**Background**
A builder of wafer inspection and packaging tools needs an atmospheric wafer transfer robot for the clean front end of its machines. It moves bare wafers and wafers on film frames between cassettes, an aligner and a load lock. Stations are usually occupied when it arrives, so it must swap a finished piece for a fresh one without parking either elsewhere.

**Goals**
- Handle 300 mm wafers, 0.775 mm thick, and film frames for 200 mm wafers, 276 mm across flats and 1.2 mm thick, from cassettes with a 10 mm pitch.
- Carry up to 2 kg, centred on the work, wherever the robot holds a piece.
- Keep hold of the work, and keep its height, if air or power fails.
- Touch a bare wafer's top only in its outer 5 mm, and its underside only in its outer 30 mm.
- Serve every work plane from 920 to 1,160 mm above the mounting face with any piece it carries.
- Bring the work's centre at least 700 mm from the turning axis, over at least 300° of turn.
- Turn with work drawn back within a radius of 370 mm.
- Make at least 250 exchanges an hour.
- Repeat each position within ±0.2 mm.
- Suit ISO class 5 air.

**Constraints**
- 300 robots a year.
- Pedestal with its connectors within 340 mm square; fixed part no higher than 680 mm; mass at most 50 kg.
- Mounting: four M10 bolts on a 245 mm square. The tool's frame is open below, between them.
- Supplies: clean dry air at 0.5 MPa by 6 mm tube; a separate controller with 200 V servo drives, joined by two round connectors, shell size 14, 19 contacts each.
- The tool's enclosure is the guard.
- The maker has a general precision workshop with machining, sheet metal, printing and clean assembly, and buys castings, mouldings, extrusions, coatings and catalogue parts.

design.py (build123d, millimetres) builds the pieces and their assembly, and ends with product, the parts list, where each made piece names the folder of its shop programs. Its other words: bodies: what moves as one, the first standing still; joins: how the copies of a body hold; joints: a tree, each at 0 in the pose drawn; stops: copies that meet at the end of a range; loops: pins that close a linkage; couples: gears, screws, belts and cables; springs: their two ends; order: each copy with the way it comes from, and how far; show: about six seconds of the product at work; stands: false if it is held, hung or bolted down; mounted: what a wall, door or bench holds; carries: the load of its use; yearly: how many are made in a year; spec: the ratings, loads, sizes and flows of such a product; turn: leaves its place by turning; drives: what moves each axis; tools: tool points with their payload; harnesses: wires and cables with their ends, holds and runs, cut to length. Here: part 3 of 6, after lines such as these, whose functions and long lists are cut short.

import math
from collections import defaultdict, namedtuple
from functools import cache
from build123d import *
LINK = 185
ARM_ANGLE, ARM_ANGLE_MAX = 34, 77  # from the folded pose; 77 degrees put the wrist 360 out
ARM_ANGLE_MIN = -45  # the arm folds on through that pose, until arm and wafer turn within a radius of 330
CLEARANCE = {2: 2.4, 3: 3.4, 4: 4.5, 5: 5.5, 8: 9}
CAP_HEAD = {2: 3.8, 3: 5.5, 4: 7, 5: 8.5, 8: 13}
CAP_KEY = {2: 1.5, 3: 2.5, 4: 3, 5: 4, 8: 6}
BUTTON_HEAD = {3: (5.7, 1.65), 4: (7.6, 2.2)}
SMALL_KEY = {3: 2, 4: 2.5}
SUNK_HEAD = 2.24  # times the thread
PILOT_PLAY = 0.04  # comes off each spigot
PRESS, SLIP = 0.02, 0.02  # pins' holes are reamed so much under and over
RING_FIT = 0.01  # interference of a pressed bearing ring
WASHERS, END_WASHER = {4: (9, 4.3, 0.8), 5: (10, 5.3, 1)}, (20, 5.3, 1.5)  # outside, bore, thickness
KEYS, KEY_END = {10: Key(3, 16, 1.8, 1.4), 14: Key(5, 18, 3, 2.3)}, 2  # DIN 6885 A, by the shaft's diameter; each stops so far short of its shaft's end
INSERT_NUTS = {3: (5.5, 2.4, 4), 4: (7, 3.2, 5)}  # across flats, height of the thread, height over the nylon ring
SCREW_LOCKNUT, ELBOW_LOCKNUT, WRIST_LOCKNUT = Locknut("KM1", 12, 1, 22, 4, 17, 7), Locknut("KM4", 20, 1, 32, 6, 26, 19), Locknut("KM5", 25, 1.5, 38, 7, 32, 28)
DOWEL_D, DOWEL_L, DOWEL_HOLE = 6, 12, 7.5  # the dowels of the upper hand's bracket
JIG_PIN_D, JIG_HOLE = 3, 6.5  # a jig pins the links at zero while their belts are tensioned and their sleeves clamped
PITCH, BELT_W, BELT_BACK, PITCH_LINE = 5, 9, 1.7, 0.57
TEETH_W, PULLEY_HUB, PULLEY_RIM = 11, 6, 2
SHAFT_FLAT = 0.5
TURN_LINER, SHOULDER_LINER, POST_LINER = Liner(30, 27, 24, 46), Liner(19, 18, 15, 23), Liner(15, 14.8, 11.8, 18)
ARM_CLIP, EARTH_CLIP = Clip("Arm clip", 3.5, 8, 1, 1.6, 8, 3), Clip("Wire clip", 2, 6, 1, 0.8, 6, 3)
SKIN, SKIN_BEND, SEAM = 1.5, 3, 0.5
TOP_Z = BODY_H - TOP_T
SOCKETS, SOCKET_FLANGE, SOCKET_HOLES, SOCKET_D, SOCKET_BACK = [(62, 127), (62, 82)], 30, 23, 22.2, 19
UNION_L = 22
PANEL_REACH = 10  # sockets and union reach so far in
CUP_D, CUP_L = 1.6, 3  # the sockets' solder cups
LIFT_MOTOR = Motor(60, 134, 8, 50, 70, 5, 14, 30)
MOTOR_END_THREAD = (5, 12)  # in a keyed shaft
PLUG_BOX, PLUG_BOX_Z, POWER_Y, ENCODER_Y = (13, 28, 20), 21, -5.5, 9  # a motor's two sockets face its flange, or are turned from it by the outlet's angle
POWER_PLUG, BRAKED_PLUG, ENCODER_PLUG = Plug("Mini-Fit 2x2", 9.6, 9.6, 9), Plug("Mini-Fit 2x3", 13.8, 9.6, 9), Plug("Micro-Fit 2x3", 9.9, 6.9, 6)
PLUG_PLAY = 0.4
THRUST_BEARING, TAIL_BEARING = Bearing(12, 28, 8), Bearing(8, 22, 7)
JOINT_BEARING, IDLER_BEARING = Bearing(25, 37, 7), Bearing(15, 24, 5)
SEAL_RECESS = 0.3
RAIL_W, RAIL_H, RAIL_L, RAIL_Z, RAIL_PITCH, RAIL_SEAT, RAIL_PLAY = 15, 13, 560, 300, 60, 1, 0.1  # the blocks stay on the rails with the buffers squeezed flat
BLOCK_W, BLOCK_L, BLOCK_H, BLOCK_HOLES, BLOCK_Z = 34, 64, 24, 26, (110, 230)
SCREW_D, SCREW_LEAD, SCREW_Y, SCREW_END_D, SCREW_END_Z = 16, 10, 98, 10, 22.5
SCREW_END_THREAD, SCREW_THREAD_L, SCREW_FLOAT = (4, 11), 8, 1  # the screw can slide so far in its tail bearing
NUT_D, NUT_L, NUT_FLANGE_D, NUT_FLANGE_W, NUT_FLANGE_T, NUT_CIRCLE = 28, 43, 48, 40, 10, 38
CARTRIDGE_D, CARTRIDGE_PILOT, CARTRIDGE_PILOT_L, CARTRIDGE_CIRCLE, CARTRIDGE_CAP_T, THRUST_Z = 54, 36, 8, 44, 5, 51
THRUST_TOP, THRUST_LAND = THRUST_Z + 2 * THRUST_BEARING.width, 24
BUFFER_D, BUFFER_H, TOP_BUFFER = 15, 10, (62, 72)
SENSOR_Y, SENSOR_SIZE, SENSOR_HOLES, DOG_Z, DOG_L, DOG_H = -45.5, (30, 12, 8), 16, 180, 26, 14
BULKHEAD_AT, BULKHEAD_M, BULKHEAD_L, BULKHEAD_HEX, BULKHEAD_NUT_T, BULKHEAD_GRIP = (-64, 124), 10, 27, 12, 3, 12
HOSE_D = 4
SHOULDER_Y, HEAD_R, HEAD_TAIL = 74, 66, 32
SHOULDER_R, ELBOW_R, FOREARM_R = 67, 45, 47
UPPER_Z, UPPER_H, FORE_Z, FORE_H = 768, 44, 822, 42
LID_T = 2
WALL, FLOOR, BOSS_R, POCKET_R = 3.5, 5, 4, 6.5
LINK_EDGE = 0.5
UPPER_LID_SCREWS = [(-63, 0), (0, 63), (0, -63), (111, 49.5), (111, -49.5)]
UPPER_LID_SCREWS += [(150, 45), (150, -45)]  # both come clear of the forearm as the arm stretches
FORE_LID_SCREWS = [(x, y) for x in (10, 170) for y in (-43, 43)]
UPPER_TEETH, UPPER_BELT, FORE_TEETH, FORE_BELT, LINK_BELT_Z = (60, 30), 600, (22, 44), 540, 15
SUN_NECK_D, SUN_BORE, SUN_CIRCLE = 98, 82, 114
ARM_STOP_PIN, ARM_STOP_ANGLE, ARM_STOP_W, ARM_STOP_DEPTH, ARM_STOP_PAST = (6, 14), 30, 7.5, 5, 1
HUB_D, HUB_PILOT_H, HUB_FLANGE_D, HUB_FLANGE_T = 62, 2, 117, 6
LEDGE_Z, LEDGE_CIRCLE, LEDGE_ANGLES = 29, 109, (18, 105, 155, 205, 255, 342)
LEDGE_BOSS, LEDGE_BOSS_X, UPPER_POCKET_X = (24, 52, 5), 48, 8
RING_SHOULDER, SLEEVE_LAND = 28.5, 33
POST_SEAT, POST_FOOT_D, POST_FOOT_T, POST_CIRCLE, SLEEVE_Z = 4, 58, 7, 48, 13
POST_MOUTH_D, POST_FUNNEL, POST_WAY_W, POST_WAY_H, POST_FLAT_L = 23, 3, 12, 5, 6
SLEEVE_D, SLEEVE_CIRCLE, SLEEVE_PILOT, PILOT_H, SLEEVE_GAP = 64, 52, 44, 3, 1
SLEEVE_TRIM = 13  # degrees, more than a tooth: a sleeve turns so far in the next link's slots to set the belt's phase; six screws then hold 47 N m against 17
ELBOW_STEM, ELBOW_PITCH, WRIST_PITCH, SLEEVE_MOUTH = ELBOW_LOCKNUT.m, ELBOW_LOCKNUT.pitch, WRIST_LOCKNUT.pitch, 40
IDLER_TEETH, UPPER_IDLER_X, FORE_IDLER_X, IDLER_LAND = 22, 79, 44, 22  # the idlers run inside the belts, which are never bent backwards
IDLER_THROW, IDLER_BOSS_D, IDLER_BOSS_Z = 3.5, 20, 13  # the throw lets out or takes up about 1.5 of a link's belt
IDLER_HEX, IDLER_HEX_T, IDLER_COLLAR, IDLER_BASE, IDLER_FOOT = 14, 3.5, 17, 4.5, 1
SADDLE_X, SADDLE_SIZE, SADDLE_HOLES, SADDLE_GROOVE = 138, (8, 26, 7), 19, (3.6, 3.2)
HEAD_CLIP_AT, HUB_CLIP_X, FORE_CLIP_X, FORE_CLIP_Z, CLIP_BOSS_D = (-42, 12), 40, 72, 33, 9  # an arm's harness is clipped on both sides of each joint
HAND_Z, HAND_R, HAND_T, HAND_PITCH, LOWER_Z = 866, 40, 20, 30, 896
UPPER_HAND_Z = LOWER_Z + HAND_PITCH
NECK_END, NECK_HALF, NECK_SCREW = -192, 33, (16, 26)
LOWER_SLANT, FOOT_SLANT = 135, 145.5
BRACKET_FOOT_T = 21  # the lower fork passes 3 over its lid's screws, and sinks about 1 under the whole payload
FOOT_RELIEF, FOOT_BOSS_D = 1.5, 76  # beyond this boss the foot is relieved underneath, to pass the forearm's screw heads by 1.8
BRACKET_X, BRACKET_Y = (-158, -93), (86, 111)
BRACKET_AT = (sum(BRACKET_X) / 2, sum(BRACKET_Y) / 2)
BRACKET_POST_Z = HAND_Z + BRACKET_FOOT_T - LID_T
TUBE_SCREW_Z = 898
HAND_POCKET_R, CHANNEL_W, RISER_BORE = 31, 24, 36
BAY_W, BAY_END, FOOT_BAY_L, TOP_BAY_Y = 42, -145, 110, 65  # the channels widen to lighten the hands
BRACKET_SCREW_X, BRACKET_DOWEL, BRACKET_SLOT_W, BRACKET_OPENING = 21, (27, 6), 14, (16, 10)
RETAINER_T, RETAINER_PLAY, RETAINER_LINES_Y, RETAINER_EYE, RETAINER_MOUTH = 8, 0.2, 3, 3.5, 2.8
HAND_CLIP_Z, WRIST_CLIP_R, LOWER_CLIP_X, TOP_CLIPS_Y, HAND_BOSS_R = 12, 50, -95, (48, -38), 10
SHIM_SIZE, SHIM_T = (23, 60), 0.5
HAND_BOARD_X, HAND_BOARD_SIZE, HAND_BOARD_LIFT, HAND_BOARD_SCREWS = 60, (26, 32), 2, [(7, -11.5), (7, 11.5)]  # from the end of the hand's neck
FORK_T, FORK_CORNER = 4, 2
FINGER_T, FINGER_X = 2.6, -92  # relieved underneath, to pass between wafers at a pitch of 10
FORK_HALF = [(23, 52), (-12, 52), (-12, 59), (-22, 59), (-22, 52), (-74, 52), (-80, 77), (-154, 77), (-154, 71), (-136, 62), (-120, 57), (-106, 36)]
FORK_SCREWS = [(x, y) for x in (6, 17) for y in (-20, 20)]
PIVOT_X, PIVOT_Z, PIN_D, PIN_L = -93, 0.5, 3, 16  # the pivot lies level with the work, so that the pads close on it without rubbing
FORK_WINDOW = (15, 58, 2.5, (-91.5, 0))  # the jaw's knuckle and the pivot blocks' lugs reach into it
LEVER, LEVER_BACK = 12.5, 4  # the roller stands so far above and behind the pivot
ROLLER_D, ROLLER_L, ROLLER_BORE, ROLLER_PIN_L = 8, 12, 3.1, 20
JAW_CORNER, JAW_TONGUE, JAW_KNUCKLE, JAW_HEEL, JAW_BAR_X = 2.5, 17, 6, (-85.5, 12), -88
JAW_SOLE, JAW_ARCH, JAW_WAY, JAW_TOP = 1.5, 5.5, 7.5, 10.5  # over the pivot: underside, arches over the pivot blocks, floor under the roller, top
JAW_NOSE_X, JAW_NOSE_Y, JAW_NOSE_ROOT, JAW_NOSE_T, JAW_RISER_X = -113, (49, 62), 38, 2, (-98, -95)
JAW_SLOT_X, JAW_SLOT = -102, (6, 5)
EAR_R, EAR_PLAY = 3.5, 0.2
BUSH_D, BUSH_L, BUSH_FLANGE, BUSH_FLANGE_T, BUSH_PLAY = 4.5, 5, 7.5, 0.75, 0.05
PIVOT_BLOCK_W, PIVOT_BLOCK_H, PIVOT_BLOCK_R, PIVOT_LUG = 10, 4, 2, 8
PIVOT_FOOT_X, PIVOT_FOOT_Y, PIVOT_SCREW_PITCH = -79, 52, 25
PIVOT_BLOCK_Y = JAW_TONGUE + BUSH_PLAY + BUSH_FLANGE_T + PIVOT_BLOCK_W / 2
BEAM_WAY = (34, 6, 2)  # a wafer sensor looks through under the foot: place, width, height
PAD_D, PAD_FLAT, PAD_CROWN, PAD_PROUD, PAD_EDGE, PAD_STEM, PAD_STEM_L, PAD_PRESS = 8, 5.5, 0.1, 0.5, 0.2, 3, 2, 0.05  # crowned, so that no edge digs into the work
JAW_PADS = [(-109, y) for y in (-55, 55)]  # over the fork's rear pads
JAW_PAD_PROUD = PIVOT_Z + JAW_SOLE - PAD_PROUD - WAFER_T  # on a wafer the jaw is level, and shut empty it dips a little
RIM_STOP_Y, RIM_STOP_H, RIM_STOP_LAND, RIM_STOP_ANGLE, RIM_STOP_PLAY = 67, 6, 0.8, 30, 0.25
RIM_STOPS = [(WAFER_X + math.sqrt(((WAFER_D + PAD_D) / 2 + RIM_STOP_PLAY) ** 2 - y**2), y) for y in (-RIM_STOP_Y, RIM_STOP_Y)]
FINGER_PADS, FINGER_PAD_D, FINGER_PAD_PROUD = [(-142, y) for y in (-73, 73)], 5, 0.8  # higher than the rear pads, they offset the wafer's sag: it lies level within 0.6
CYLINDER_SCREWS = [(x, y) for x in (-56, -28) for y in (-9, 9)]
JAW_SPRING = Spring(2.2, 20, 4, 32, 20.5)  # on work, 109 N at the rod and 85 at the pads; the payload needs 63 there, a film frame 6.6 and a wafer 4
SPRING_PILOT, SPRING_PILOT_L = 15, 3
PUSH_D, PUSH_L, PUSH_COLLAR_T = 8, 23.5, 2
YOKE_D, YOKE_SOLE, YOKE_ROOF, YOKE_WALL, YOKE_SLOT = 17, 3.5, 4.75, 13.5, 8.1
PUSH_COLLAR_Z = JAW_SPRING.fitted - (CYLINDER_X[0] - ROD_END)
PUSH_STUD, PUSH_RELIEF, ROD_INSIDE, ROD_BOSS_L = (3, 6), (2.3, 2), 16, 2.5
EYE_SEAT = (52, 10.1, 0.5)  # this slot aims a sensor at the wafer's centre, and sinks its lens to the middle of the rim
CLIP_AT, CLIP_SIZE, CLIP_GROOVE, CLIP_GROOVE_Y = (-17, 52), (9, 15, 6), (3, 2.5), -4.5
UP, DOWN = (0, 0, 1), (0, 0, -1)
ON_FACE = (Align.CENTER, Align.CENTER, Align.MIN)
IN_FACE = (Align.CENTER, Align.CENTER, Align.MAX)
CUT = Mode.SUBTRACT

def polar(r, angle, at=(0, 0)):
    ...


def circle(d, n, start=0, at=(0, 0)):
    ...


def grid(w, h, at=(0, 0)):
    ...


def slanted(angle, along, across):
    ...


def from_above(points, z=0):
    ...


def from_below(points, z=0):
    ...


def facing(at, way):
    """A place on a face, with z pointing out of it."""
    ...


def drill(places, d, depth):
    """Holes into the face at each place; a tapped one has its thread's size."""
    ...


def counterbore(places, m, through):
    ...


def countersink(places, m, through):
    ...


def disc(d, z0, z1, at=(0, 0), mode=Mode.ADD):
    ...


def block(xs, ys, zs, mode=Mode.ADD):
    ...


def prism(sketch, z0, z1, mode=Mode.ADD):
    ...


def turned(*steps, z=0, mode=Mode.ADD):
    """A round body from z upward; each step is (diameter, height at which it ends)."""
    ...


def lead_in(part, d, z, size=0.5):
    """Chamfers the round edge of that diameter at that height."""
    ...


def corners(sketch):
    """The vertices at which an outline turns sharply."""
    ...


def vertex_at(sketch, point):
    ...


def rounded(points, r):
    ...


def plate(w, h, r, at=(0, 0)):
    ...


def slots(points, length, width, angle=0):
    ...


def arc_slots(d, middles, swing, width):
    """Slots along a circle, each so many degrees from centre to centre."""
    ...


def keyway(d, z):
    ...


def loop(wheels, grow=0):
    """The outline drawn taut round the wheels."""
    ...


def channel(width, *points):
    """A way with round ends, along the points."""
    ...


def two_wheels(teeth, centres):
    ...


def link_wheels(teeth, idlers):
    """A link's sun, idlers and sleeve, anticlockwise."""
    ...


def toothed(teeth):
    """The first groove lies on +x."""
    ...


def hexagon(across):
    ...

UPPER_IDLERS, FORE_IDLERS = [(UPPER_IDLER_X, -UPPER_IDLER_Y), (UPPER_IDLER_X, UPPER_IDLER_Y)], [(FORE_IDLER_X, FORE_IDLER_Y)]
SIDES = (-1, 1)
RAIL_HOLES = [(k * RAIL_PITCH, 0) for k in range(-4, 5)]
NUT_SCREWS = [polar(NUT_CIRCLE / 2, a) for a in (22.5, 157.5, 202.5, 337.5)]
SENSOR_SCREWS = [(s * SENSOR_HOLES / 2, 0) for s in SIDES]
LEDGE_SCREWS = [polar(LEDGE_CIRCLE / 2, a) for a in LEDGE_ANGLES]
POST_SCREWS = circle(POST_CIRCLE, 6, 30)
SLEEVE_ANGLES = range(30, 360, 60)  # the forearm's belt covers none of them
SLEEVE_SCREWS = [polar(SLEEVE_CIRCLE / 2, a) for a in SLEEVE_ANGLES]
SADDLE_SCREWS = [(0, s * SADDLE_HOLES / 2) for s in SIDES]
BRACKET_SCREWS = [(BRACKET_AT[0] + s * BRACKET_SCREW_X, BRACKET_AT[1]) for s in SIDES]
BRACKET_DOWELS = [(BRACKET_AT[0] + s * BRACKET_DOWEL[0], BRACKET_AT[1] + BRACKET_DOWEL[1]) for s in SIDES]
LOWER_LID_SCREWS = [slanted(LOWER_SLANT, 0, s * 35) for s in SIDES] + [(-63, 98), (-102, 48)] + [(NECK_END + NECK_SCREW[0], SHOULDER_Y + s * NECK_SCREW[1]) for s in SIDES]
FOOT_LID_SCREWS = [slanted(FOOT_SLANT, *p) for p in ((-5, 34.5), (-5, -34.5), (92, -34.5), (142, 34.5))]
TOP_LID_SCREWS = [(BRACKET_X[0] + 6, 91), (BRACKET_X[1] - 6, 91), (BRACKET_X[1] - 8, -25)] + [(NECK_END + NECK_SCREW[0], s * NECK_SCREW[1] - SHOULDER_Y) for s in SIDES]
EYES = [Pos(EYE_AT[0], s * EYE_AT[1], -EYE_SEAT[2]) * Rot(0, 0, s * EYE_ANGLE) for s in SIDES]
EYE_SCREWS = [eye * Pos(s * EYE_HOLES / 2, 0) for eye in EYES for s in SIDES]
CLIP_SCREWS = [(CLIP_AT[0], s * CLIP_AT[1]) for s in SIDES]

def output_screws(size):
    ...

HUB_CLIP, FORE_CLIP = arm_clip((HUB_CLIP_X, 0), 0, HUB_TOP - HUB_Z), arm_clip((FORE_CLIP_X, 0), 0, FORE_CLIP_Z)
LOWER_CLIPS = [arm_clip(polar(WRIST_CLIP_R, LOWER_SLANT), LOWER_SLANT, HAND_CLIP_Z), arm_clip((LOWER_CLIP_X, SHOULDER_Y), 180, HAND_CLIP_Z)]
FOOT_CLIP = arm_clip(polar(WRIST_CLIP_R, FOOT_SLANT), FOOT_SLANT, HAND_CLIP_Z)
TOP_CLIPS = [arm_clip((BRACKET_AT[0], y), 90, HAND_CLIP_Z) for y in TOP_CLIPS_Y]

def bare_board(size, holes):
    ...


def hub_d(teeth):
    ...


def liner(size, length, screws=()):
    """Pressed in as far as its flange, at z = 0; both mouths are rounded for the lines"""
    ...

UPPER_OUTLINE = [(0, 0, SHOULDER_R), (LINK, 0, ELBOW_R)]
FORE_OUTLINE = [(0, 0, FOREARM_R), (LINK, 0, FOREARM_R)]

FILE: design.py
def link_pocket(outline, lid_screws, rim, idlers, start=None):
    """Hollows a link, round the bosses of its lid's screws and the lower bosses of its idlers."""
    studs = [(x + IDLER_THROW, y) for x, y in idlers]
    with BuildSketch() as upper:
        add(loop(outline, -WALL))
        with Locations(*[q for q in lid_screws if start is None or q[0] > start]):
            Circle(BOSS_R, mode=CUT)
        if start is not None:
            with Locations((start, 0)):
                Rectangle(LINK, LINK, align=(Align.MAX, Align.CENTER), mode=CUT)
        fillet(corners(upper), POCKET_R)
    with BuildSketch() as lower:
        add(upper.sketch)
        for x, y in studs:
            add(loop([(x, y, IDLER_BOSS_D / 2), (x, math.copysign(SHOULDER_R, y), IDLER_BOSS_D / 2)]), mode=CUT)
        fillet(corners(lower), POCKET_R)
    prism(upper.sketch, IDLER_BOSS_Z, rim, CUT)
    prism(lower.sketch, FLOOR, IDLER_BOSS_Z, CUT)
    drill(from_above(studs, IDLER_BOSS_Z), 4, 11)
    drill(from_above(lid_screws, rim), 3, 9)


def link_seats(jig_holes):
    """What both links have in their floors: the post's seat, the saddle's screws and two holes for the zeroing jig."""
    drill(from_above([(LINK, 0)], FLOOR), POST_FOOT_D, FLOOR - POST_SEAT)
    countersink(from_below([(LINK + x, y) for x, y in POST_SCREWS]), 4, POST_SEAT)
    countersink(from_below([(SADDLE_X + x, y) for x, y in SADDLE_SCREWS]), 3, FLOOR)
    drill(from_below(jig_holes), JIG_PIN_D + SLIP, JIG_HOLE)


@cache
def make_upper_arm():
    rim = UPPER_H - LID_T
    with BuildPart() as p:
        prism(loop(UPPER_OUTLINE), 0, rim)
        chamfer(p.edges().group_by(Axis.Z)[0], LINK_EDGE)
        # the inside
        link_pocket(UPPER_OUTLINE, UPPER_LID_SCREWS, rim, UPPER_IDLERS, UPPER_POCKET_X)
        disc(HUB_FLANGE_D, LEDGE_Z, rim, mode=CUT)
        prism(plate(*LEDGE_BOSS, (LEDGE_BOSS_X, 0)), FLOOR, LEDGE_Z)
        disc(SUN_NECK_D + 2 * SLEEVE_GAP, 0, rim, mode=CUT)
        drill(from_above(LEDGE_SCREWS, LEDGE_Z), 4, 13)
        link_seats(UPPER_LID_SCREWS[3:5])
        swing = ARM_ANGLE_MAX - ARM_ANGLE_MIN + 2 * ARM_STOP_PAST  # the sun's pin meets this groove's ends just past the arm's range
        prism(arc_slots(SUN_CIRCLE, [180], swing, ARM_STOP_W), 0, ARM_STOP_DEPTH, CUT)
    return p.part


@cache
def make_forearm():
    rim = FORE_H - LID_T
    with BuildPart() as p:
        prism(loop(FORE_OUTLINE), 0, rim)
        chamfer(p.edges().group_by(Axis.Z)[0], LINK_EDGE)
        # the inside
        link_pocket(FORE_OUTLINE, FORE_LID_SCREWS, rim, FORE_IDLERS)
        disc(CLIP_BOSS_D, FLOOR, FORE_CLIP_Z, (FORE_CLIP_X, -ARM_CLIP.reach))  # its clip keeps the harness above locknut, belt and idler
        drill([FORE_CLIP], 3, 9)
        sleeve_seat()
        link_seats(FORE_LID_SCREWS[2:])
    return p.part


def sleeve_seat():
    """The sleeve turns on its pilot, with its screws in slots, until its grooves meet the belt's teeth."""
    disc(SLEEVE_PILOT, 0, FLOOR, mode=CUT)
    prism(arc_slots(SLEEVE_CIRCLE, SLEEVE_ANGLES, SLEEVE_TRIM, CLEARANCE[4]), 0, FLOOR, CUT)


@cache
def make_line_saddle():
    """Clamps the arm's harness on a link's floor, clear of the belt, so that it twists in the liners"""
    (length, width, h), (groove, depth) = SADDLE_SIZE, SADDLE_GROOVE
    with BuildPart() as p:
        prism(plate(length, width, 2), 0, h)
        block((-length, length), (-groove / 2, groove / 2), (0, depth), CUT)
        drill(from_below(SADDLE_SCREWS), 3, h)
    return p.part


def lid(outline, screws, sleeve=False):
    """With its screws out, a link's lid swings aside about the sleeve."""
    with BuildPart() as p:
        prism(outline, 0, LID_T)
        drill(from_below(screws), CLEARANCE[3], LID_T)
        if sleeve:
            drill(from_below([(LINK, 0)]), SLEEVE_D + 2 * SLEEVE_GAP, LID_T)
    return p.part


@cache
def make_upper_arm_lid():
    return lid(loop(UPPER_OUTLINE), UPPER_LID_SCREWS, sleeve=True)


@cache
def make_forearm_lid():
    return lid(loop(FORE_OUTLINE), FORE_LID_SCREWS, sleeve=True)


ELBOW_SPAN = FORE_Z - UPPER_Z - SLEEVE_Z  # over both bearings
WRIST_SPAN, WRIST_SLEEVE_H = FORE_H - SLEEVE_Z, HAND_Z - FORE_Z - SLEEVE_Z
ELBOW_SUN_TOP, SLEEVE_TEETH_W = LINK_BELT_Z - 1 + TEETH_W, LINK_BELT_Z + BELT_W + 1 - SLEEVE_Z
RING_Z = SLEEVE_Z - POST_SEAT  # of the lower bearing on its post
ELBOW_POST_H, WRIST_POST_H = RING_Z + ELBOW_SPAN + ELBOW_SUN_TOP + ELBOW_LOCKNUT.height, RING_Z + WRIST_SPAN + WRIST_LOCKNUT.height
ELBOW_FLAT_Z = RING_Z + ELBOW_SPAN + ELBOW_SUN_TOP - TEETH_W - PULLEY_HUB / 2


def joint_post(part, pitch, *stem):
    """A hollow post for two bearings, threaded at its top; the harness enters by a slot under its foot"""
    (thread_d, top), bore = stem[-1], POST_LINER.seat
    turned((POST_FOOT_D - PILOT_PLAY, POST_FOOT_T), (RING_SHOULDER, RING_Z), *stem)
    turned((POST_MOUTH_D, POST_WAY_H), (bore, top), mode=CUT)
    lead_in(part, thread_d, top, 0.7 * pitch)
    lead_in(part, bore, top, 0.3)
    lead_in(part, bore, POST_WAY_H, POST_FUNNEL)
    block((-POST_FOOT_D, 0), (-POST_WAY_W / 2, POST_WAY_W / 2), (0, POST_WAY_H), CUT)
    drill(from_below(POST_SCREWS), 4, POST_FOOT_T)


@cache
def make_elbow_post():
    shoulder = RING_Z + ELBOW_SPAN - 1
    with BuildPart() as p:
        joint_post(p, ELBOW_PITCH, (JOINT_BEARING.bore, shoulder), (ELBOW_STEM, ELBOW_POST_H))
        lead_in(p, JOINT_BEARING.bore, shoulder)
        with Locations((ELBOW_STEM / 2, 0, ELBOW_FLAT_Z)):  # the flat for the sun's set screw
            Box(2 * SHAFT_FLAT, ELBOW_STEM, POST_FLAT_L, mode=CUT)
    return p.part


@cache
def make_wrist_post():
    with BuildPart() as p:
        joint_post(p, WRIST_PITCH, (JOINT_BEARING.bore, WRIST_POST_H))
    return p.part


@cache
def make_elbow_liner():
    return liner(POST_LINER, ELBOW_POST_H - POST_WAY_H - POST_FUNNEL)


@cache
def make_wrist_liner():
    return liner(POST_LINER, WRIST_POST_H - POST_WAY_H - POST_FUNNEL)


def ring_spacer(span):
    """Lies between the inner rings. On assembly it is lapped about 0.1 shorter than drawn, until the locknut preloads the pair"""
    return tube(RING_SHOULDER, JOINT_BEARING.bore + 0.1, span - 2 * JOINT_BEARING.width)


@cache
def make_elbow_spacer():
    return ring_spacer(ELBOW_SPAN)


@cache
def make_wrist_spacer():
    return ring_spacer(WRIST_SPAN)

def joint_sleeve(teeth, span, top):
    """Pulley, bearing housing and flange for the next link in one."""
    _, outer, w = JOINT_BEARING
    with BuildPart() as p:
        prism(toothed(teeth), 0, SLEEVE_TEETH_W)
        turned((SLEEVE_D, top), (SLEEVE_PILOT - PILOT_PLAY, top + PILOT_H), z=SLEEVE_TEETH_W)
        if hub_d(teeth) > SLEEVE_D:
            disc(hub_d(teeth), SLEEVE_TEETH_W, SLEEVE_TEETH_W + PULLEY_RIM)
        turned((outer - RING_FIT, w), (SLEEVE_LAND, span - w), (outer - RING_FIT, span), (SLEEVE_MOUTH, top + PILOT_H), mode=CUT)
        lead_in(p, outer, 0)
        lead_in(p, outer, span)
        drill(from_above(SLEEVE_SCREWS, top), 4, 14)
    return p.part


@cache
def make_elbow_sleeve():
    return joint_sleeve(UPPER_TEETH[1], ELBOW_SPAN, ELBOW_SPAN)


@cache
def make_wrist_sleeve():
    return joint_sleeve(FORE_TEETH[1], WRIST_SPAN, WRIST_SLEEVE_H)


@cache
def make_elbow_sun():
    """Stands still on the elbow post; its nose preloads the bearings"""
    shoulder = ELBOW_SUN_TOP - TEETH_W
    with BuildPart() as p:
        turned((RING_SHOULDER, shoulder - PULLEY_HUB), (hub_d(FORE_TEETH[0]), shoulder))
        prism(toothed(FORE_TEETH[0]), shoulder, ELBOW_SUN_TOP)
        disc(ELBOW_STEM + SLIP, 0, ELBOW_SUN_TOP, mode=CUT)
        drill([facing((hub_d(FORE_TEETH[0]) / 2, 0, shoulder - PULLEY_HUB / 2), (1, 0, 0))], 3, hub_d(FORE_TEETH[0]) / 2)
    return p.part


IDLER_TOP = IDLER_BASE + TEETH_W + IDLER_FOOT


@cache
def make_idler_wheel():
    """A bearing is pressed into each end, as far as the land between them"""
    _, outer, w = IDLER_BEARING
    with BuildPart() as p:
        prism(toothed(IDLER_TEETH), 0, TEETH_W)
        turned((outer - RING_FIT, w), (IDLER_LAND, TEETH_W - w), (outer - RING_FIT, TEETH_W), mode=CUT)
        lead_in(p, outer, 0, 0.3)
        lead_in(p, outer, TEETH_W, 0.3)
    return p.part


@cache
def make_idler_stud():
    """Stands on its journal's end; turned by its hexagon about the off-centre screw, it tensions the belt"""
    with BuildPart() as p:
        prism(hexagon(IDLER_HEX), 0, IDLER_HEX_T)
        turned((IDLER_COLLAR, IDLER_BASE), (IDLER_BEARING.bore + RING_FIT, IDLER_TOP), z=IDLER_HEX_T)
        lead_in(p, IDLER_BEARING.bore, IDLER_TOP, 0.3)
        drill(from_below([(IDLER_THROW, 0)]), CLEARANCE[4], IDLER_TOP)
    return p.part


# ======================================================================== hands


def slant_x(angle, across, y):
    """Where the line that runs at the angle, so far to the left of the wrist, reaches y."""
    x0, y0 = slanted(angle, 0, across)
    return x0 + (y - y0) / math.tan(math.radians(angle))


def hand_outline(angle, *points):
    """Round about the wrist, leaving it at the angle, then through the points."""
    right, left = slanted(angle, 0, -HAND_R), slanted(angle, 0, HAND_R)
    with BuildSketch() as s:
        with BuildLine():
            Polyline(right, *points, left)
            ThreePointArc(left, slanted(angle, -HAND_R, 0), right)
        make_face()
    return s.sketch


def lower_hand_outline():
    near, far = SHOULDER_Y - NECK_HALF, SHOULDER_Y + NECK_HALF
    outer, inner = (slant_x(LOWER_SLANT, -HAND_R, far), far), (slant_x(LOWER_SLANT, HAND_R, near), near)
    with BuildSketch() as s:
        add(hand_outline(LOWER_SLANT, outer, (NECK_END, far), (NECK_END, near), inner))
        fillet(vertex_at(s, outer), 30)
        fillet(vertex_at(s, inner), 10)
    return s.sketch


def bracket_foot_outline():
    (x0, _), (_, y1) = BRACKET_X, BRACKET_Y
    x, y = slanted(FOOT_SLANT, 0, HAND_R)
    knee = (x0, y + (x0 - x) * math.tan(math.radians(FOOT_SLANT)))
    with BuildSketch() as s:
        add(hand_outline(FOOT_SLANT, (slant_x(FOOT_SLANT, -HAND_R, y1), y1), (x0, y1), knee))
        fillet(vertex_at(s, knee), 8)
        fillet(vertex_at(s, (x0, y1)), 2)
    return s.sketch


def bracket_top_outline():
    (x0, x1), (_, y1) = BRACKET_X, BRACKET_Y
    near, far = -SHOULDER_Y - NECK_HALF, -SHOULDER_Y + NECK_HALF
    with BuildSketch() as s:
        Polygon((x1, near), (x1, y1), (x0, y1), (x0, far), (NECK_END, far), (NECK_END, near), align=None)
        fillet(vertex_at(s, (x1, near)), 42)
        fillet(vertex_at(s, (x0, far)), 12)
        fillet(s.vertices().group_by(Axis.Y)[-1], 2)
    return s.sketch


def bay(points, clips, rim):
    """The wide channel along the points, round the bosses that stand out from its wall for the harness's clips."""
    with BuildSketch() as s:
        add(channel(BAY_W, *points))
        for seat in clips:
            add(channel(CLIP_BOSS_D, *[tuple((seat * Pos(x, 0)).position)[:2] for x in (0, -BAY_W / 2)]), mode=CUT)
        fillet([v for v in corners(s) if any(math.dist((v.X, v.Y), tuple(seat.position)[:2]) < BAY_W / 2 for seat in clips)], HAND_BOSS_R)
    prism(channel(BAY_W, *points), HAND_CLIP_Z, rim, CUT)
    prism(s.sketch, FLOOR, HAND_CLIP_Z, CUT)
    drill(clips, 3, 8)


def fork_seat(y):
    """A step for the shim under the neck's end, and the threads of fork and board."""
    block((NECK_END, NECK_END + SHIM_SIZE[0] + 1), (y - 2 * NECK_HALF, y + 2 * NECK_HALF), (0, SHIM_T), CUT)
    drill(from_below([(NECK_END + a, y + b) for a, b in FORK_SCREWS], SHIM_T), 4, 10)
    drill(from_above([(NECK_END + HAND_BOARD_X + a, y + b) for a, b in HAND_BOARD_SCREWS], FLOOR), 3, FLOOR)


@cache
def make_hand_board():
    """The gripper's three sensors plug in here, so that they and the gripper come off without the arm's harness"""
    return bare_board(HAND_BOARD_SIZE, HAND_BOARD_SCREWS)


@cache
def make_wrist_riser():
    h = LOWER_Z - HAND_Z
    with BuildPart() as p:
        turned((2 * HAND_R, h), (SLEEVE_PILOT - PILOT_PLAY, h + PILOT_H))
        turned((SLEEVE_PILOT, h - PILOT_H), (RISER_BORE, h + PILOT_H), mode=CUT)
        lead_in(p, 2 * HAND_R, 0)
        drill(from_below(SLEEVE_SCREWS), CLEARANCE[4], h)
    return p.part


@cache
def make_lower_hand():
    rim = HAND_T - LID_T
    with BuildPart() as p:
        prism(lower_hand_outline(), 0, rim)
        drill(from_above(LOWER_LID_SCREWS, rim), 3, 9)
        # the inside
        disc(2 * HAND_POCKET_R, FLOOR, rim, mode=CUT)
        bay([(0, 0), (slant_x(LOWER_SLANT, 0, SHOULDER_Y), SHOULDER_Y), (BAY_END, SHOULDER_Y)], LOWER_CLIPS, rim)
        prism(channel(CHANNEL_W, (BAY_END, SHOULDER_Y), (NECK_END, SHOULDER_Y)), FLOOR, rim, CUT)
        sleeve_seat()
        fork_seat(SHOULDER_Y)
    return p.part


@cache
def make_lower_hand_lid():
    return lid(lower_hand_outline(), LOWER_LID_SCREWS)


BRACKET_WAY = (BRACKET_AT[0], BRACKET_AT[1] - 5)


@cache
def make_bracket_foot():
    rim = BRACKET_FOOT_T - LID_T
    with BuildPart() as p:
        prism(bracket_foot_outline(), FOOT_RELIEF, rim)
        disc(FOOT_BOSS_D, 0, FOOT_RELIEF)
        drill(from_above(FOOT_LID_SCREWS, rim), 3, 9)
        # the inside
        disc(2 * HAND_POCKET_R, FLOOR, rim, mode=CUT)
        bay([(0, 0), polar(FOOT_BAY_L, FOOT_SLANT)], [FOOT_CLIP], rim)
        prism(channel(CHANNEL_W, polar(FOOT_BAY_L, FOOT_SLANT), BRACKET_WAY), FLOOR, rim, CUT)
        sleeve_seat()
        counterbore(from_below(BRACKET_SCREWS, FOOT_RELIEF), 5, rim)
        drill(from_above(BRACKET_DOWELS, rim), DOWEL_D + SLIP, DOWEL_HOLE)
    return p.part


@cache
def make_bracket_foot_lid():
    with BuildSketch() as s:
        add(bracket_foot_outline())
        with Locations((BRACKET_X[1] + SEAM, BRACKET_Y[0] - SEAM)):
            Rectangle(LINK, LINK, align=(Align.MAX, Align.MIN), mode=CUT)
    return lid(s.sketch, FOOT_LID_SCREWS)


@cache
def make_bracket_post():
    """Stands clear of a 300 mm wafer on the lower hand."""
    h, w, d = UPPER_HAND_Z - BRACKET_POST_Z, BRACKET_X[1] - BRACKET_X[0], BRACKET_Y[1] - BRACKET_Y[0]
    threads, pins = ([(s * x, y) for s in SIDES] for x, y in ((BRACKET_SCREW_X, 0), BRACKET_DOWEL))
    with BuildPart() as p:
        Box(w, d, h, align=ON_FACE)
        fillet(p.edges().filter_by(Axis.Z).group_by(Axis.Y)[0], 4)
        fillet(p.edges().filter_by(Axis.Z).group_by(Axis.Y)[-1], 2)
        drill([facing((0, -d / 2, TUBE_SCREW_Z - BRACKET_POST_Z), (0, -1, 0))], CLEARANCE[3], d / 2)
        # the way for the harness, screws and dowels
        prism(slots([(0, 0)], CHANNEL_W, BRACKET_SLOT_W), 0, h, CUT)
        drill(from_above(threads, h) + from_below(threads), 5, 16)
        drill(from_above(pins, h), DOWEL_D - PRESS, h)
    return p.part


@cache
def make_line_retainer():
    """Snaps on the arm's harness and carries it inside the post, where one screw draws it against the wall"""
    t, w = RETAINER_T / 2, BRACKET_SLOT_W - 2 * RETAINER_PLAY
    with BuildPart() as p:
        prism(slots([(0, 0)], CHANNEL_W - 2 * RETAINER_PLAY, w), -t, t)
        drill(from_above([(0, RETAINER_LINES_Y)], t), RETAINER_EYE, RETAINER_T)
        block((-RETAINER_MOUTH / 2, RETAINER_MOUTH / 2), (RETAINER_LINES_Y, w), (-t, t), CUT)
        drill([facing((0, -w / 2, 0), (0, -1, 0))], 3, w / 2 + RETAINER_LINES_Y)
    return p.part


@cache
def make_bracket_top():
    rim = HAND_T - LID_T
    with BuildPart() as p:
        prism(bracket_top_outline(), 0, rim)
        drill(from_above(TOP_LID_SCREWS, rim), 3, 9)
        # the inside
        bay([(BRACKET_AT[0], TOP_BAY_Y), (BRACKET_AT[0], -SHOULDER_Y), (BAY_END, -SHOULDER_Y)], TOP_CLIPS, rim)
        prism(channel(CHANNEL_W, BRACKET_WAY, (BRACKET_AT[0], TOP_BAY_Y)), FLOOR, rim, CUT)
        prism(channel(CHANNEL_W, (BAY_END, -SHOULDER_Y), (NECK_END, -SHOULDER_Y)), FLOOR, rim, CUT)
        prism(slots([BRACKET_AT], *BRACKET_OPENING), 0, FLOOR, CUT)
        counterbore(from_above(BRACKET_SCREWS, rim), 5, rim)
        drill(from_below(BRACKET_DOWELS), DOWEL_D + SLIP, DOWEL_HOLE)
        fork_seat(-SHOULDER_Y)
    return p.part


@cache
def make_bracket_top_lid():
    return lid(bracket_top_outline(), TOP_LID_SCREWS)


# ======================================================================== grippers


def both_halves(half):
    return half + [(x, -y) for x, y in reversed(half)]


@cache
def make_fork():
    """Takes the edge of a 300 mm wafer or of a 200 mm film frame; of steel, so that the overhanging payload stays clear of the other hand."""
    with BuildPart() as p:
        with BuildSketch(Plane.XY.offset(-FORK_T)) as s:
            Polygon(*both_halves(FORK_HALF), align=None)
            fillet(s.vertices(), FORK_CORNER)
        extrude(amount=FORK_T)
        block((-LINK, FINGER_X), (-LINK, LINK), (-FORK_T, -FINGER_T), CUT)
        countersink(from_below(FORK_SCREWS, -FORK_T), 4, FORK_T)
        prism(plate(*FORK_WINDOW), -FORK_T, 0, CUT)
        countersink(from_below(CYLINDER_SCREWS, -FORK_T), 3, FORK_T)
        for eye in EYES:
            extrude(eye * slots([(0, 0)], *EYE_SEAT[:2]), EYE_SEAT[2], dir=UP, mode=CUT)
        drill(EYE_SCREWS + from_above(CLIP_SCREWS + pivot_screws(-1) + pivot_screws(1)), 3, FORK_T)
        drill(from_above(JAW_PADS + FINGER_PADS + RIM_STOPS), PAD_STEM, FINGER_T)
    return p.part


@cache
def make_fork_shim():
    """Lapped to a wedge on assembly, it levels the fork"""
    with BuildPart() as p:
        prism(plate(*SHIM_SIZE, FORK_CORNER, (SHIM_SIZE[0] / 2, 0)), 0, SHIM_T)
        drill(from_below(FORK_SCREWS), CLEARANCE[4], SHIM_T)
    return p.part


def about_pivot(points):
    return [(x - PIVOT_X, y) for x, y in points]


def jaw_outline():
    inner, outer = JAW_NOSE_Y
    half = [JAW_HEEL, (JAW_BAR_X, JAW_TONGUE), (JAW_BAR_X, outer), (JAW_NOSE_X, outer), (JAW_NOSE_X, inner), (PIVOT_X - JAW_KNUCKLE / 2, JAW_NOSE_ROOT)]
    return rounded(about_pivot(both_halves(half)), JAW_CORNER)


@cache
def make_jaw():
    """A bell crank about the origin, level as on a wafer: the rod pushes the roller between its ears, and its two noses press the work on the fork."""
    k, outer, way = JAW_KNUCKLE / 2, JAW_NOSE_Y[1], ROLLER_L / 2 + EAR_PLAY
    tip, step, riser = (x - PIVOT_X for x in (JAW_NOSE_X, *JAW_RISER_X))
    with BuildPart() as p:
        prism(jaw_outline(), JAW_SOLE, JAW_TOP)
        block((-k, k), (-JAW_TONGUE, JAW_TONGUE), (-k, JAW_SOLE))
        block((LEVER_BACK - EAR_R, LEVER_BACK + EAR_R), (-ROLLER_PIN_L / 2, ROLLER_PIN_L / 2), (JAW_TOP, LEVER + EAR_R))
        block((tip, -tip), (-way, way), (JAW_WAY, LEVER + EAR_R), CUT)
        block((tip, step), (-outer, outer), (JAW_SOLE + JAW_NOSE_T, JAW_TOP), CUT)
        for s in SIDES:
            block((tip, -tip), (s * JAW_TONGUE, s * JAW_NOSE_ROOT), (JAW_SOLE, JAW_ARCH), CUT)
            block((riser, -tip), (s * JAW_NOSE_ROOT, s * outer), (JAW_SOLE, JAW_ARCH), CUT)
        prism(slots(about_pivot([(JAW_SLOT_X, y) for _, y in JAW_PADS]), *JAW_SLOT), JAW_SOLE, JAW_TOP, CUT)
        drill([facing((0, s * JAW_TONGUE, 0), (0, s, 0)) for s in SIDES], PIN_D - PRESS, PIN_L / 2 + 1)
        drill([facing((LEVER_BACK, ROLLER_PIN_L / 2, LEVER), (0, 1, 0))], PIN_D - PRESS, ROLLER_PIN_L)
        drill(from_below(about_pivot(JAW_PADS), JAW_SOLE), PAD_STEM, JAW_NOSE_T)
    return p.part


@cache
def make_roller():
    """Turns dry on the jaw's pin with 3 MPa, and rolls in the push block's yoke with 55, so that no metal rubs over the work"""
    with BuildPart() as p:
        turned((ROLLER_D, ROLLER_L))
        chamfer(p.edges().filter_by(GeomType.CIRCLE), PAD_EDGE)
        disc(ROLLER_BORE, 0, ROLLER_L, mode=CUT)
    return p.part


def pivot_screws(side):
    return [(PIVOT_FOOT_X, side * (PIVOT_BLOCK_Y + k * PIVOT_SCREW_PITCH)) for k in (0, 1)]


def pivot_block(side):
    """An angle in the fork's coordinates: its foot is screwed down, and its lug holds a bush of the jaw's pivot."""
    w, lug, (beam_y, beam_w, beam_h) = PIVOT_BLOCK_W / 2, PIVOT_LUG / 2, BEAM_WAY
    nose, toe, heel, inner, outer = PIVOT_X - lug, PIVOT_FOOT_X - w, PIVOT_FOOT_X + w, PIVOT_BLOCK_Y - w, PIVOT_BLOCK_Y + w
    plan = [(nose, inner), (heel, inner), (heel, PIVOT_FOOT_Y), (toe, PIVOT_FOOT_Y), (toe, outer), (nose, outer)]
    with BuildPart() as p:
        with BuildSketch(Plane.XY.offset(PIVOT_Z - lug)) as s:
            Polygon(*[(x, side * y) for x, y in plan[::side]], align=None)
            fillet(s.vertices().filter_by_position(Axis.X, toe, heel), PIVOT_BLOCK_R)
        extrude(amount=PIVOT_BLOCK_H - PIVOT_Z + lug)
        block((PIVOT_X + lug, heel), (0, side * PIVOT_FOOT_Y), (-PIVOT_LUG, 0), CUT)
        block((toe, heel), (side * (beam_y - beam_w / 2), side * (beam_y + beam_w / 2)), (0, beam_h), CUT)
        drill([facing((PIVOT_X, side * outer, PIVOT_Z), (0, side, 0))], BUSH_D - PRESS, PIVOT_BLOCK_W)
        drill(from_below(pivot_screws(side)), CLEARANCE[3], PIVOT_BLOCK_H)
    return p.part


@cache
def make_left_pivot_block():
    return pivot_block(-1)


@cache
def make_right_pivot_block():
    return pivot_block(1)


@cache
def make_push_block():
    """Screws into the cylinder's rod as far as z = 0 and takes the spring on its collar; its yoke lies between the jaw's ears, open toward +x, over the roller."""
    (m, stud), (neck, relief), nose = PUSH_STUD, PUSH_RELIEF, PUSH_COLLAR_Z + PUSH_COLLAR_T
    with BuildPart() as p:
        turned((m, -relief), (neck, 0), (PUSH_D, PUSH_COLLAR_Z - SPRING_PILOT_L), (SPRING_PILOT, PUSH_COLLAR_Z), (JAW_SPRING.outside, nose), (YOKE_D, PUSH_L), z=-stud)
        lead_in(p, m, -stud, 0.35)
        for s in SIDES:
            block((-YOKE_D, YOKE_D), (s * ROLLER_L / 2, s * YOKE_D), (nose, PUSH_L), CUT)
        block((YOKE_SOLE, YOKE_D), (-YOKE_D, YOKE_D), (nose, PUSH_L), CUT)
        block((-YOKE_ROOF, YOKE_D), (-YOKE_D, YOKE_D), (YOKE_WALL, YOKE_WALL + YOKE_SLOT), CUT)
    return p.part


@cache
def make_jaw_spring():
    return tube(JAW_SPRING.outside, JAW_SPRING.outside - 2 * JAW_SPRING.wire, JAW_SPRING.fitted)


def pad(d, proud, top, fall):
    """Its stem is pressed in until the head seats, at z = 0; from a flat top the head falls by so much to its rim."""
    with BuildPart() as p:
        turned((PAD_STEM + PAD_PRESS, 0), (d, proud - fall), z=-PAD_STEM_L)
        with Locations((0, 0, proud - fall)):
            Cone(d / 2, top / 2, fall, align=ON_FACE)
        lead_in(p, PAD_STEM, -PAD_STEM_L, PAD_EDGE)
    return p.part


@cache
def make_pad():
    return pad(PAD_D, PAD_PROUD, PAD_FLAT, PAD_CROWN)


@cache
def make_finger_pad():
    return pad(FINGER_PAD_D, FINGER_PAD_PROUD, FINGER_PAD_D - 2 * PAD_EDGE, PAD_EDGE)


@cache
def make_jaw_pad():
    return pad(PAD_D, JAW_PAD_PROUD, PAD_FLAT, PAD_CROWN)


@cache
def make_rim_stop():
    cone = RIM_STOP_H - RIM_STOP_LAND
    return pad(PAD_D, RIM_STOP_H, round(PAD_D - 2 * cone * math.tan(math.radians(RIM_STOP_ANGLE)), 1), cone)


@cache
def make_tube_clip():
    (length, width, h), (groove, depth) = CLIP_SIZE, CLIP_GROOVE
    with BuildPart() as p:
        prism(plate(length, width, 2), 0, h)
        block((-length, length), (CLIP_GROOVE_Y - groove / 2, CLIP_GROOVE_Y + groove / 2), (0, depth), CUT)
        drill(from_below([(0, 0)]), CLEARANCE[3], h)
    return p.part


# ======================================================================== bought parts


@cache
def make_cap_screw(m, length):
    with BuildPart() as p:
        turned((m, 0), (CAP_HEAD[m], m), z=-length)
        lead_in(p, CAP_HEAD[m], m, m / 10)
        prism(hexagon(CAP_KEY[m]), 0.45 * m, m, CUT)
    return p.part


@cache
def make_button_screw(m, length):
    d, h = BUTTON_HEAD[m]
    with BuildPart() as p:
        with BuildSketch(Plane.XZ):
            with BuildLine():
                Polyline((0.24 * d, h), (0, h), (0, -length), (m / 2, -length), (m / 2, 0), (d / 2, 0), (d / 2, 0.15 * h))
                RadiusArc((d / 2, 0.15 * h), (0.24 * d, h), -0.6 * d)
            make_face()
        revolve(axis=Axis.Z)
        prism(hexagon(SMALL_KEY[m]), 0.35 * h, h, CUT)
    return p.part


@cache
def make_countersunk_screw(m, length):
    with BuildPart() as p:
        turned((m, 0), z=-length)
        Cone(m / 2, SUNK_HEAD * m / 2, (SUNK_HEAD - 1) * m / 2, align=IN_FACE)
        prism(hexagon(SMALL_KEY[m]), -0.44 * m, 0, CUT)
    return p.part


@cache
def make_set_screw(m, length):
    with BuildPart() as p:
        turned((m, 0), z=-length)
        lead_in(p, m, -length, 0.12 * m)
        prism(hexagon(m / 2), -0.39 * length, 0, CUT)
    return p.part


@cache
def make_dowel(d, length):
    with BuildPart() as p:
        turned((d, length))
        chamfer(p.edges().filter_by(GeomType.CIRCLE), d / 10)
    return p.part


@cache
def make_key(d):
    with BuildPart() as p:
        prism(slots([(0, 0)], KEYS[d].length, KEYS[d].width), 0, KEYS[d].width)
    return p.part


@cache
def make_nut(m):
    across, h, top = INSERT_NUTS[m]
    with BuildPart() as p:
        prism(hexagon(across), 0, h)
        disc(across - 0.4, h, top)
        disc(m, 0, top, mode=CUT)
    return p.part


def tube(outer, bore, h):
    with BuildPart() as p:
        turned((outer, h))
        disc(bore, 0, h, mode=CUT)
    return p.part


@cache
def make_washer(m):
    return tube(*WASHERS[m])


@cache
def make_end_washer():
    return tube(*END_WASHER)


@cache
def make_pivot_bush():
    """The flange stands on z = 0."""
    with BuildPart() as p:
        turned((BUSH_D, 0), (BUSH_FLANGE, BUSH_FLANGE_T), z=BUSH_FLANGE_T - BUSH_L)
        disc(PIN_D + BUSH_PLAY, -BUSH_L, BUSH_FLANGE_T, mode=CUT)
    return p.part


@cache
def make_ring(size, outer):
    """The outer one is drawn with the balls and the seals, which lie behind its faces."""
    d, big, w = size
    wall = 0.32 * (big - d)
    if not outer:
        return tube(d + wall, d, w)
    with BuildPart() as p:
        turned((big, w))
        turned((big - wall, SEAL_RECESS), (d + wall + 0.4, w - SEAL_RECESS), (big - wall, w), mode=CUT)
    return p.part


@cache
def make_board_spacer(h):
    return tube(6, 3.2, h)


@cache
def make_locknut(size):
    """Slotted for a lug socket; it bears with its narrow face, at z = 0."""
    with BuildPart() as p:
        turned((size.face, 1), (size.outside, size.height))
        disc(size.m, 0, size.height, mode=CUT)
        with Locations((0, 0, 1)), PolarLocations(size.outside / 2, 4):
            Box(4, 4, size.height, align=ON_FACE, mode=CUT)
    return p.part


@cache
def make_belt(teeth, centres, *idlers):
    """The belt's back."""
    wheels = link_wheels(teeth, idlers) if idlers else two_wheels(teeth, centres)
    with BuildPart() as p:
        prism(loop(wheels, BELT_BACK), 0, BELT_W)
        prism(loop(wheels), 0, BELT_W, CUT)
    return p.part


def plug_box(size):
    return Pos((size.frame + PLUG_BOX[0]) / 2, 0, PLUG_BOX_Z - size.length) * Rot(-size.outlet, 0, 0)


def motor_sockets(size):
    """The plug for power and that for the encoder, each with its socket's mouth."""
    face = plug_box(size) * Pos(0, 0, PLUG_BOX[2] / 2)
    return {"power": (BRAKED_PLUG if size == LIFT_MOTOR else POWER_PLUG, face * Pos(0, POWER_Y) * Rot(0, 0, 90)), "encoder": (ENCODER_PLUG, face * Pos(0, ENCODER_Y))}


@cache
def make_motor_case(size):
    """The flange's face is z = 0, and the sockets are on the +x side."""
    frame, length, flange, pilot, bolts, m, shaft, *_ = size
    with BuildPart() as p:
        prism(plate(frame, frame, frame / 10), -length, 0)
        with BuildSketch(Plane.XY.offset(-length)), Locations(*grid(frame, frame)):
            RectangleRounded(frame - bolts / math.sqrt(2) + CAP_HEAD[m] + 2, frame - bolts / math.sqrt(2) + CAP_HEAD[m] + 2, m)
        extrude(amount=length - flange, mode=CUT)
        disc(pilot - PILOT_PLAY, 0, 2.5)
        with Locations(plug_box(size)):
            Box(*PLUG_BOX)
        for plug, mouth in motor_sockets(size).values():
            with Locations(mouth):
                Box(plug.length + PLUG_PLAY, plug.width + PLUG_PLAY, plug.depth, align=IN_FACE, mode=CUT)
        drill(from_above(circle(bolts, 4, 45)), m if size.tapped else CLEARANCE[m], flange)
        disc(shaft + 0.1, -30, 2.5, mode=CUT)
    return p.part


def key_z(size):
    return size.shaft_l - KEY_END - KEYS[size.shaft].length / 2


@cache
def make_motor_shaft(size):
    d, length = size.shaft, size.shaft_l
    with BuildPart() as p:
        turned((d, length), z=-29.9)
        if d in KEYS:
            keyway(d, key_z(size))
            drill(from_above([(0, 0)], length), *MOTOR_END_THREAD)
        else:
            block((d / 2 - SHAFT_FLAT, d), (-d, d), (5, length), CUT)
    return p.part


@cache
def make_reducer_case(size):
    """The underside of the flange is z = 0; the crossed-roller bearing is inside."""
    t = size.flange_t
    with BuildPart() as p:
        turned((size.body, 0), (size.flange, t), z=-size.body_l)
        turned((size.input + 0.2, 2), (size.output + 0.2, t), z=-size.body_l, mode=CUT)
        drill(from_below(circle(size.circle, 8, 22.5)), CLEARANCE[size.bolt], t)
    return p.part


@cache
def make_reducer_output(size):
    output, top, m, bore = size.output, size.top, size.output_bolt, size.bore
    with BuildPart() as p:
        turned((output - PILOT_PLAY, top), z=2.1)
        disc(bore, 2.1, top, mode=CUT)
        drill(from_above(output_screws(size), top), m, 2.5 * m + 1)
    return p.part


@cache
def make_reducer_input(size):
    d, bore, length = size.input, size.bore, size.input_l
    with BuildPart() as p:
        turned((d, 1.9), z=-length)
        disc(bore, -length, 1.9, mode=CUT)
        block((d / 2 - SHAFT_FLAT, d), (-d, d), (-length, -size.body_l - 0.5), CUT)
    return p.part


SCREW_KEY_Z = SCREW_END_Z + KEY_END + KEYS[SCREW_END_D].length / 2


@cache
def make_ball_screw():
    """Drawn from the base's underside, with its ends machined by its maker; the locknut's thread runs one pitch under the inner ring."""
    with BuildPart() as p:
        turned((SCREW_END_D, THRUST_Z - SCREW_THREAD_L), (THRUST_BEARING.bore, THRUST_TOP), (SCREW_D, TOP_Z - 5), (11, TOP_Z - SCREW_FLOAT),
               (TAIL_BEARING.bore, TOP_Z + TAIL_BEARING.width), z=SCREW_END_Z)
        keyway(SCREW_END_D, SCREW_KEY_Z)
        drill(from_below([(0, 0)], SCREW_END_Z), *SCREW_END_THREAD)
    return p.part


def grease_nipple(at):
    with Locations(at):
        Cylinder(2.5, 2, align=ON_FACE)
        Cylinder(1.5, 6, align=ON_FACE)

@cache
def make_ball_nut():
    with BuildPart() as p:
        turned((NUT_D, -NUT_FLANGE_T), (NUT_FLANGE_D, 0), z=-NUT_L)
        block((-NUT_L, NUT_L), (-NUT_FLANGE_W / 2, NUT_FLANGE_W / 2), (-NUT_L, 0), Mode.INTERSECT)
        grease_nipple(facing((NUT_FLANGE_D / 2 - 0.5, 0, -NUT_FLANGE_T / 2), (1, 0, 0)))
        disc(SCREW_D + 0.1, -NUT_L, 0, mode=CUT)
        drill(from_above(NUT_SCREWS), CLEARANCE[5], NUT_FLANGE_T)
    return p.part


def rail_section(grow=0):
    w, h = RAIL_W / 2 + grow, RAIL_H + grow
    half = [(w, 0), (w, 4 + grow), (w - 2, 6 + grow), (w - 2, 8 - grow), (w, 10 - grow), (w, h)]
    with BuildSketch(Plane.YZ) as s:
        Polygon(*half, *[(-y, z) for y, z in reversed(half)], align=None)
    return s.sketch


@cache
def make_rail():
    with BuildPart() as p:
        extrude(rail_section(), RAIL_L / 2, both=True)
        drill(from_above(RAIL_HOLES, RAIL_H), CLEARANCE[4], RAIL_H)
        drill(from_above(RAIL_HOLES, RAIL_H), 7.5, 5.3)
    return p.part


@cache
def make_guide_block():
    with BuildPart() as p:
        block((-BLOCK_L / 2, BLOCK_L / 2), (1 - BLOCK_W / 2, BLOCK_W / 2 - 1), (3.5, BLOCK_H - 1))  # end caps with wipers
        block((-22, 22), (-BLOCK_W / 2, BLOCK_W / 2), (3, BLOCK_H))
        grease_nipple(facing((BLOCK_L / 2, 0, BLOCK_H - 5), (1, 0, 0)))
        extrude(rail_section(0.03), BLOCK_L, both=True, mode=CUT)
        drill(from_above(grid(BLOCK_HOLES, BLOCK_HOLES), BLOCK_H), 4, 6)
    return p.part


@cache
def make_buffer():
    with BuildPart() as p:
        turned((4, 0), (BUFFER_D, BUFFER_H), z=-8)
        lead_in(p, BUFFER_D, BUFFER_H, 1.5)
    return p.part


@cache
def make_limit_sensor():
    with BuildPart() as p:
        Box(*SENSOR_SIZE, align=ON_FACE)
        counterbore(from_above(SENSOR_SCREWS, SENSOR_SIZE[2]), 3, SENSOR_SIZE[2])
    return p.part


CONTACTS = dict(zip("ABCDEFGHJKLMNPRSTUV", circle(13, 12) + circle(6.6, 6) + [(0, 0)]))


@cache
def make_socket():
    """Box-mounting receptacle, shell size 14, with 19 contacts that end in solder cups."""
    with BuildPart() as p:
        prism(plate(SOCKET_FLANGE, SOCKET_FLANGE, 3), 0, 2)
        turned((SOCKET_BACK, 2), (SOCKET_D - 1.5, 5), (SOCKET_D, 15), z=-PANEL_REACH)
        lead_in(p, SOCKET_D, 15, 0.8)
        disc(16, 4, 15, mode=CUT)
        for pin in CONTACTS.values():
            disc(1, 4, 11, pin)
            disc(CUP_D, -PANEL_REACH - CUP_L, -PANEL_REACH, pin)
        drill(from_below(grid(SOCKET_HOLES, SOCKET_HOLES)), 3.2, 2)
    return p.part


@cache
def make_air_union():
    with BuildPart() as p:
        turned((10, 0), z=-PANEL_REACH)
        prism(hexagon(12), 0, 4)
        turned((10.5, UNION_L - 2.5), (8, UNION_L - 1.5), (10, UNION_L), z=4)
        turned((4, -2), (3, 6), (6, UNION_L), z=-PANEL_REACH, mode=CUT)
    return p.part


@cache
def make_bulkhead_union():
    """Its hexagon lies on z = 0, and it takes a tube at each end."""
    end = BULKHEAD_L / 2
    with BuildPart() as p:
        turned((BULKHEAD_M, end), z=-end)
        prism(hexagon(BULKHEAD_HEX), 0, BULKHEAD_NUT_T)
        turned((HOSE_D, BULKHEAD_GRIP - end), (3, end - BULKHEAD_GRIP), (HOSE_D, end), z=-end, mode=CUT)
    return p.part


@cache
def make_bulkhead_nut():
    with BuildPart() as p:
        prism(hexagon(BULKHEAD_HEX), 0, BULKHEAD_NUT_T)
        disc(BULKHEAD_M, 0, BULKHEAD_NUT_T, mode=CUT)
    return p.part
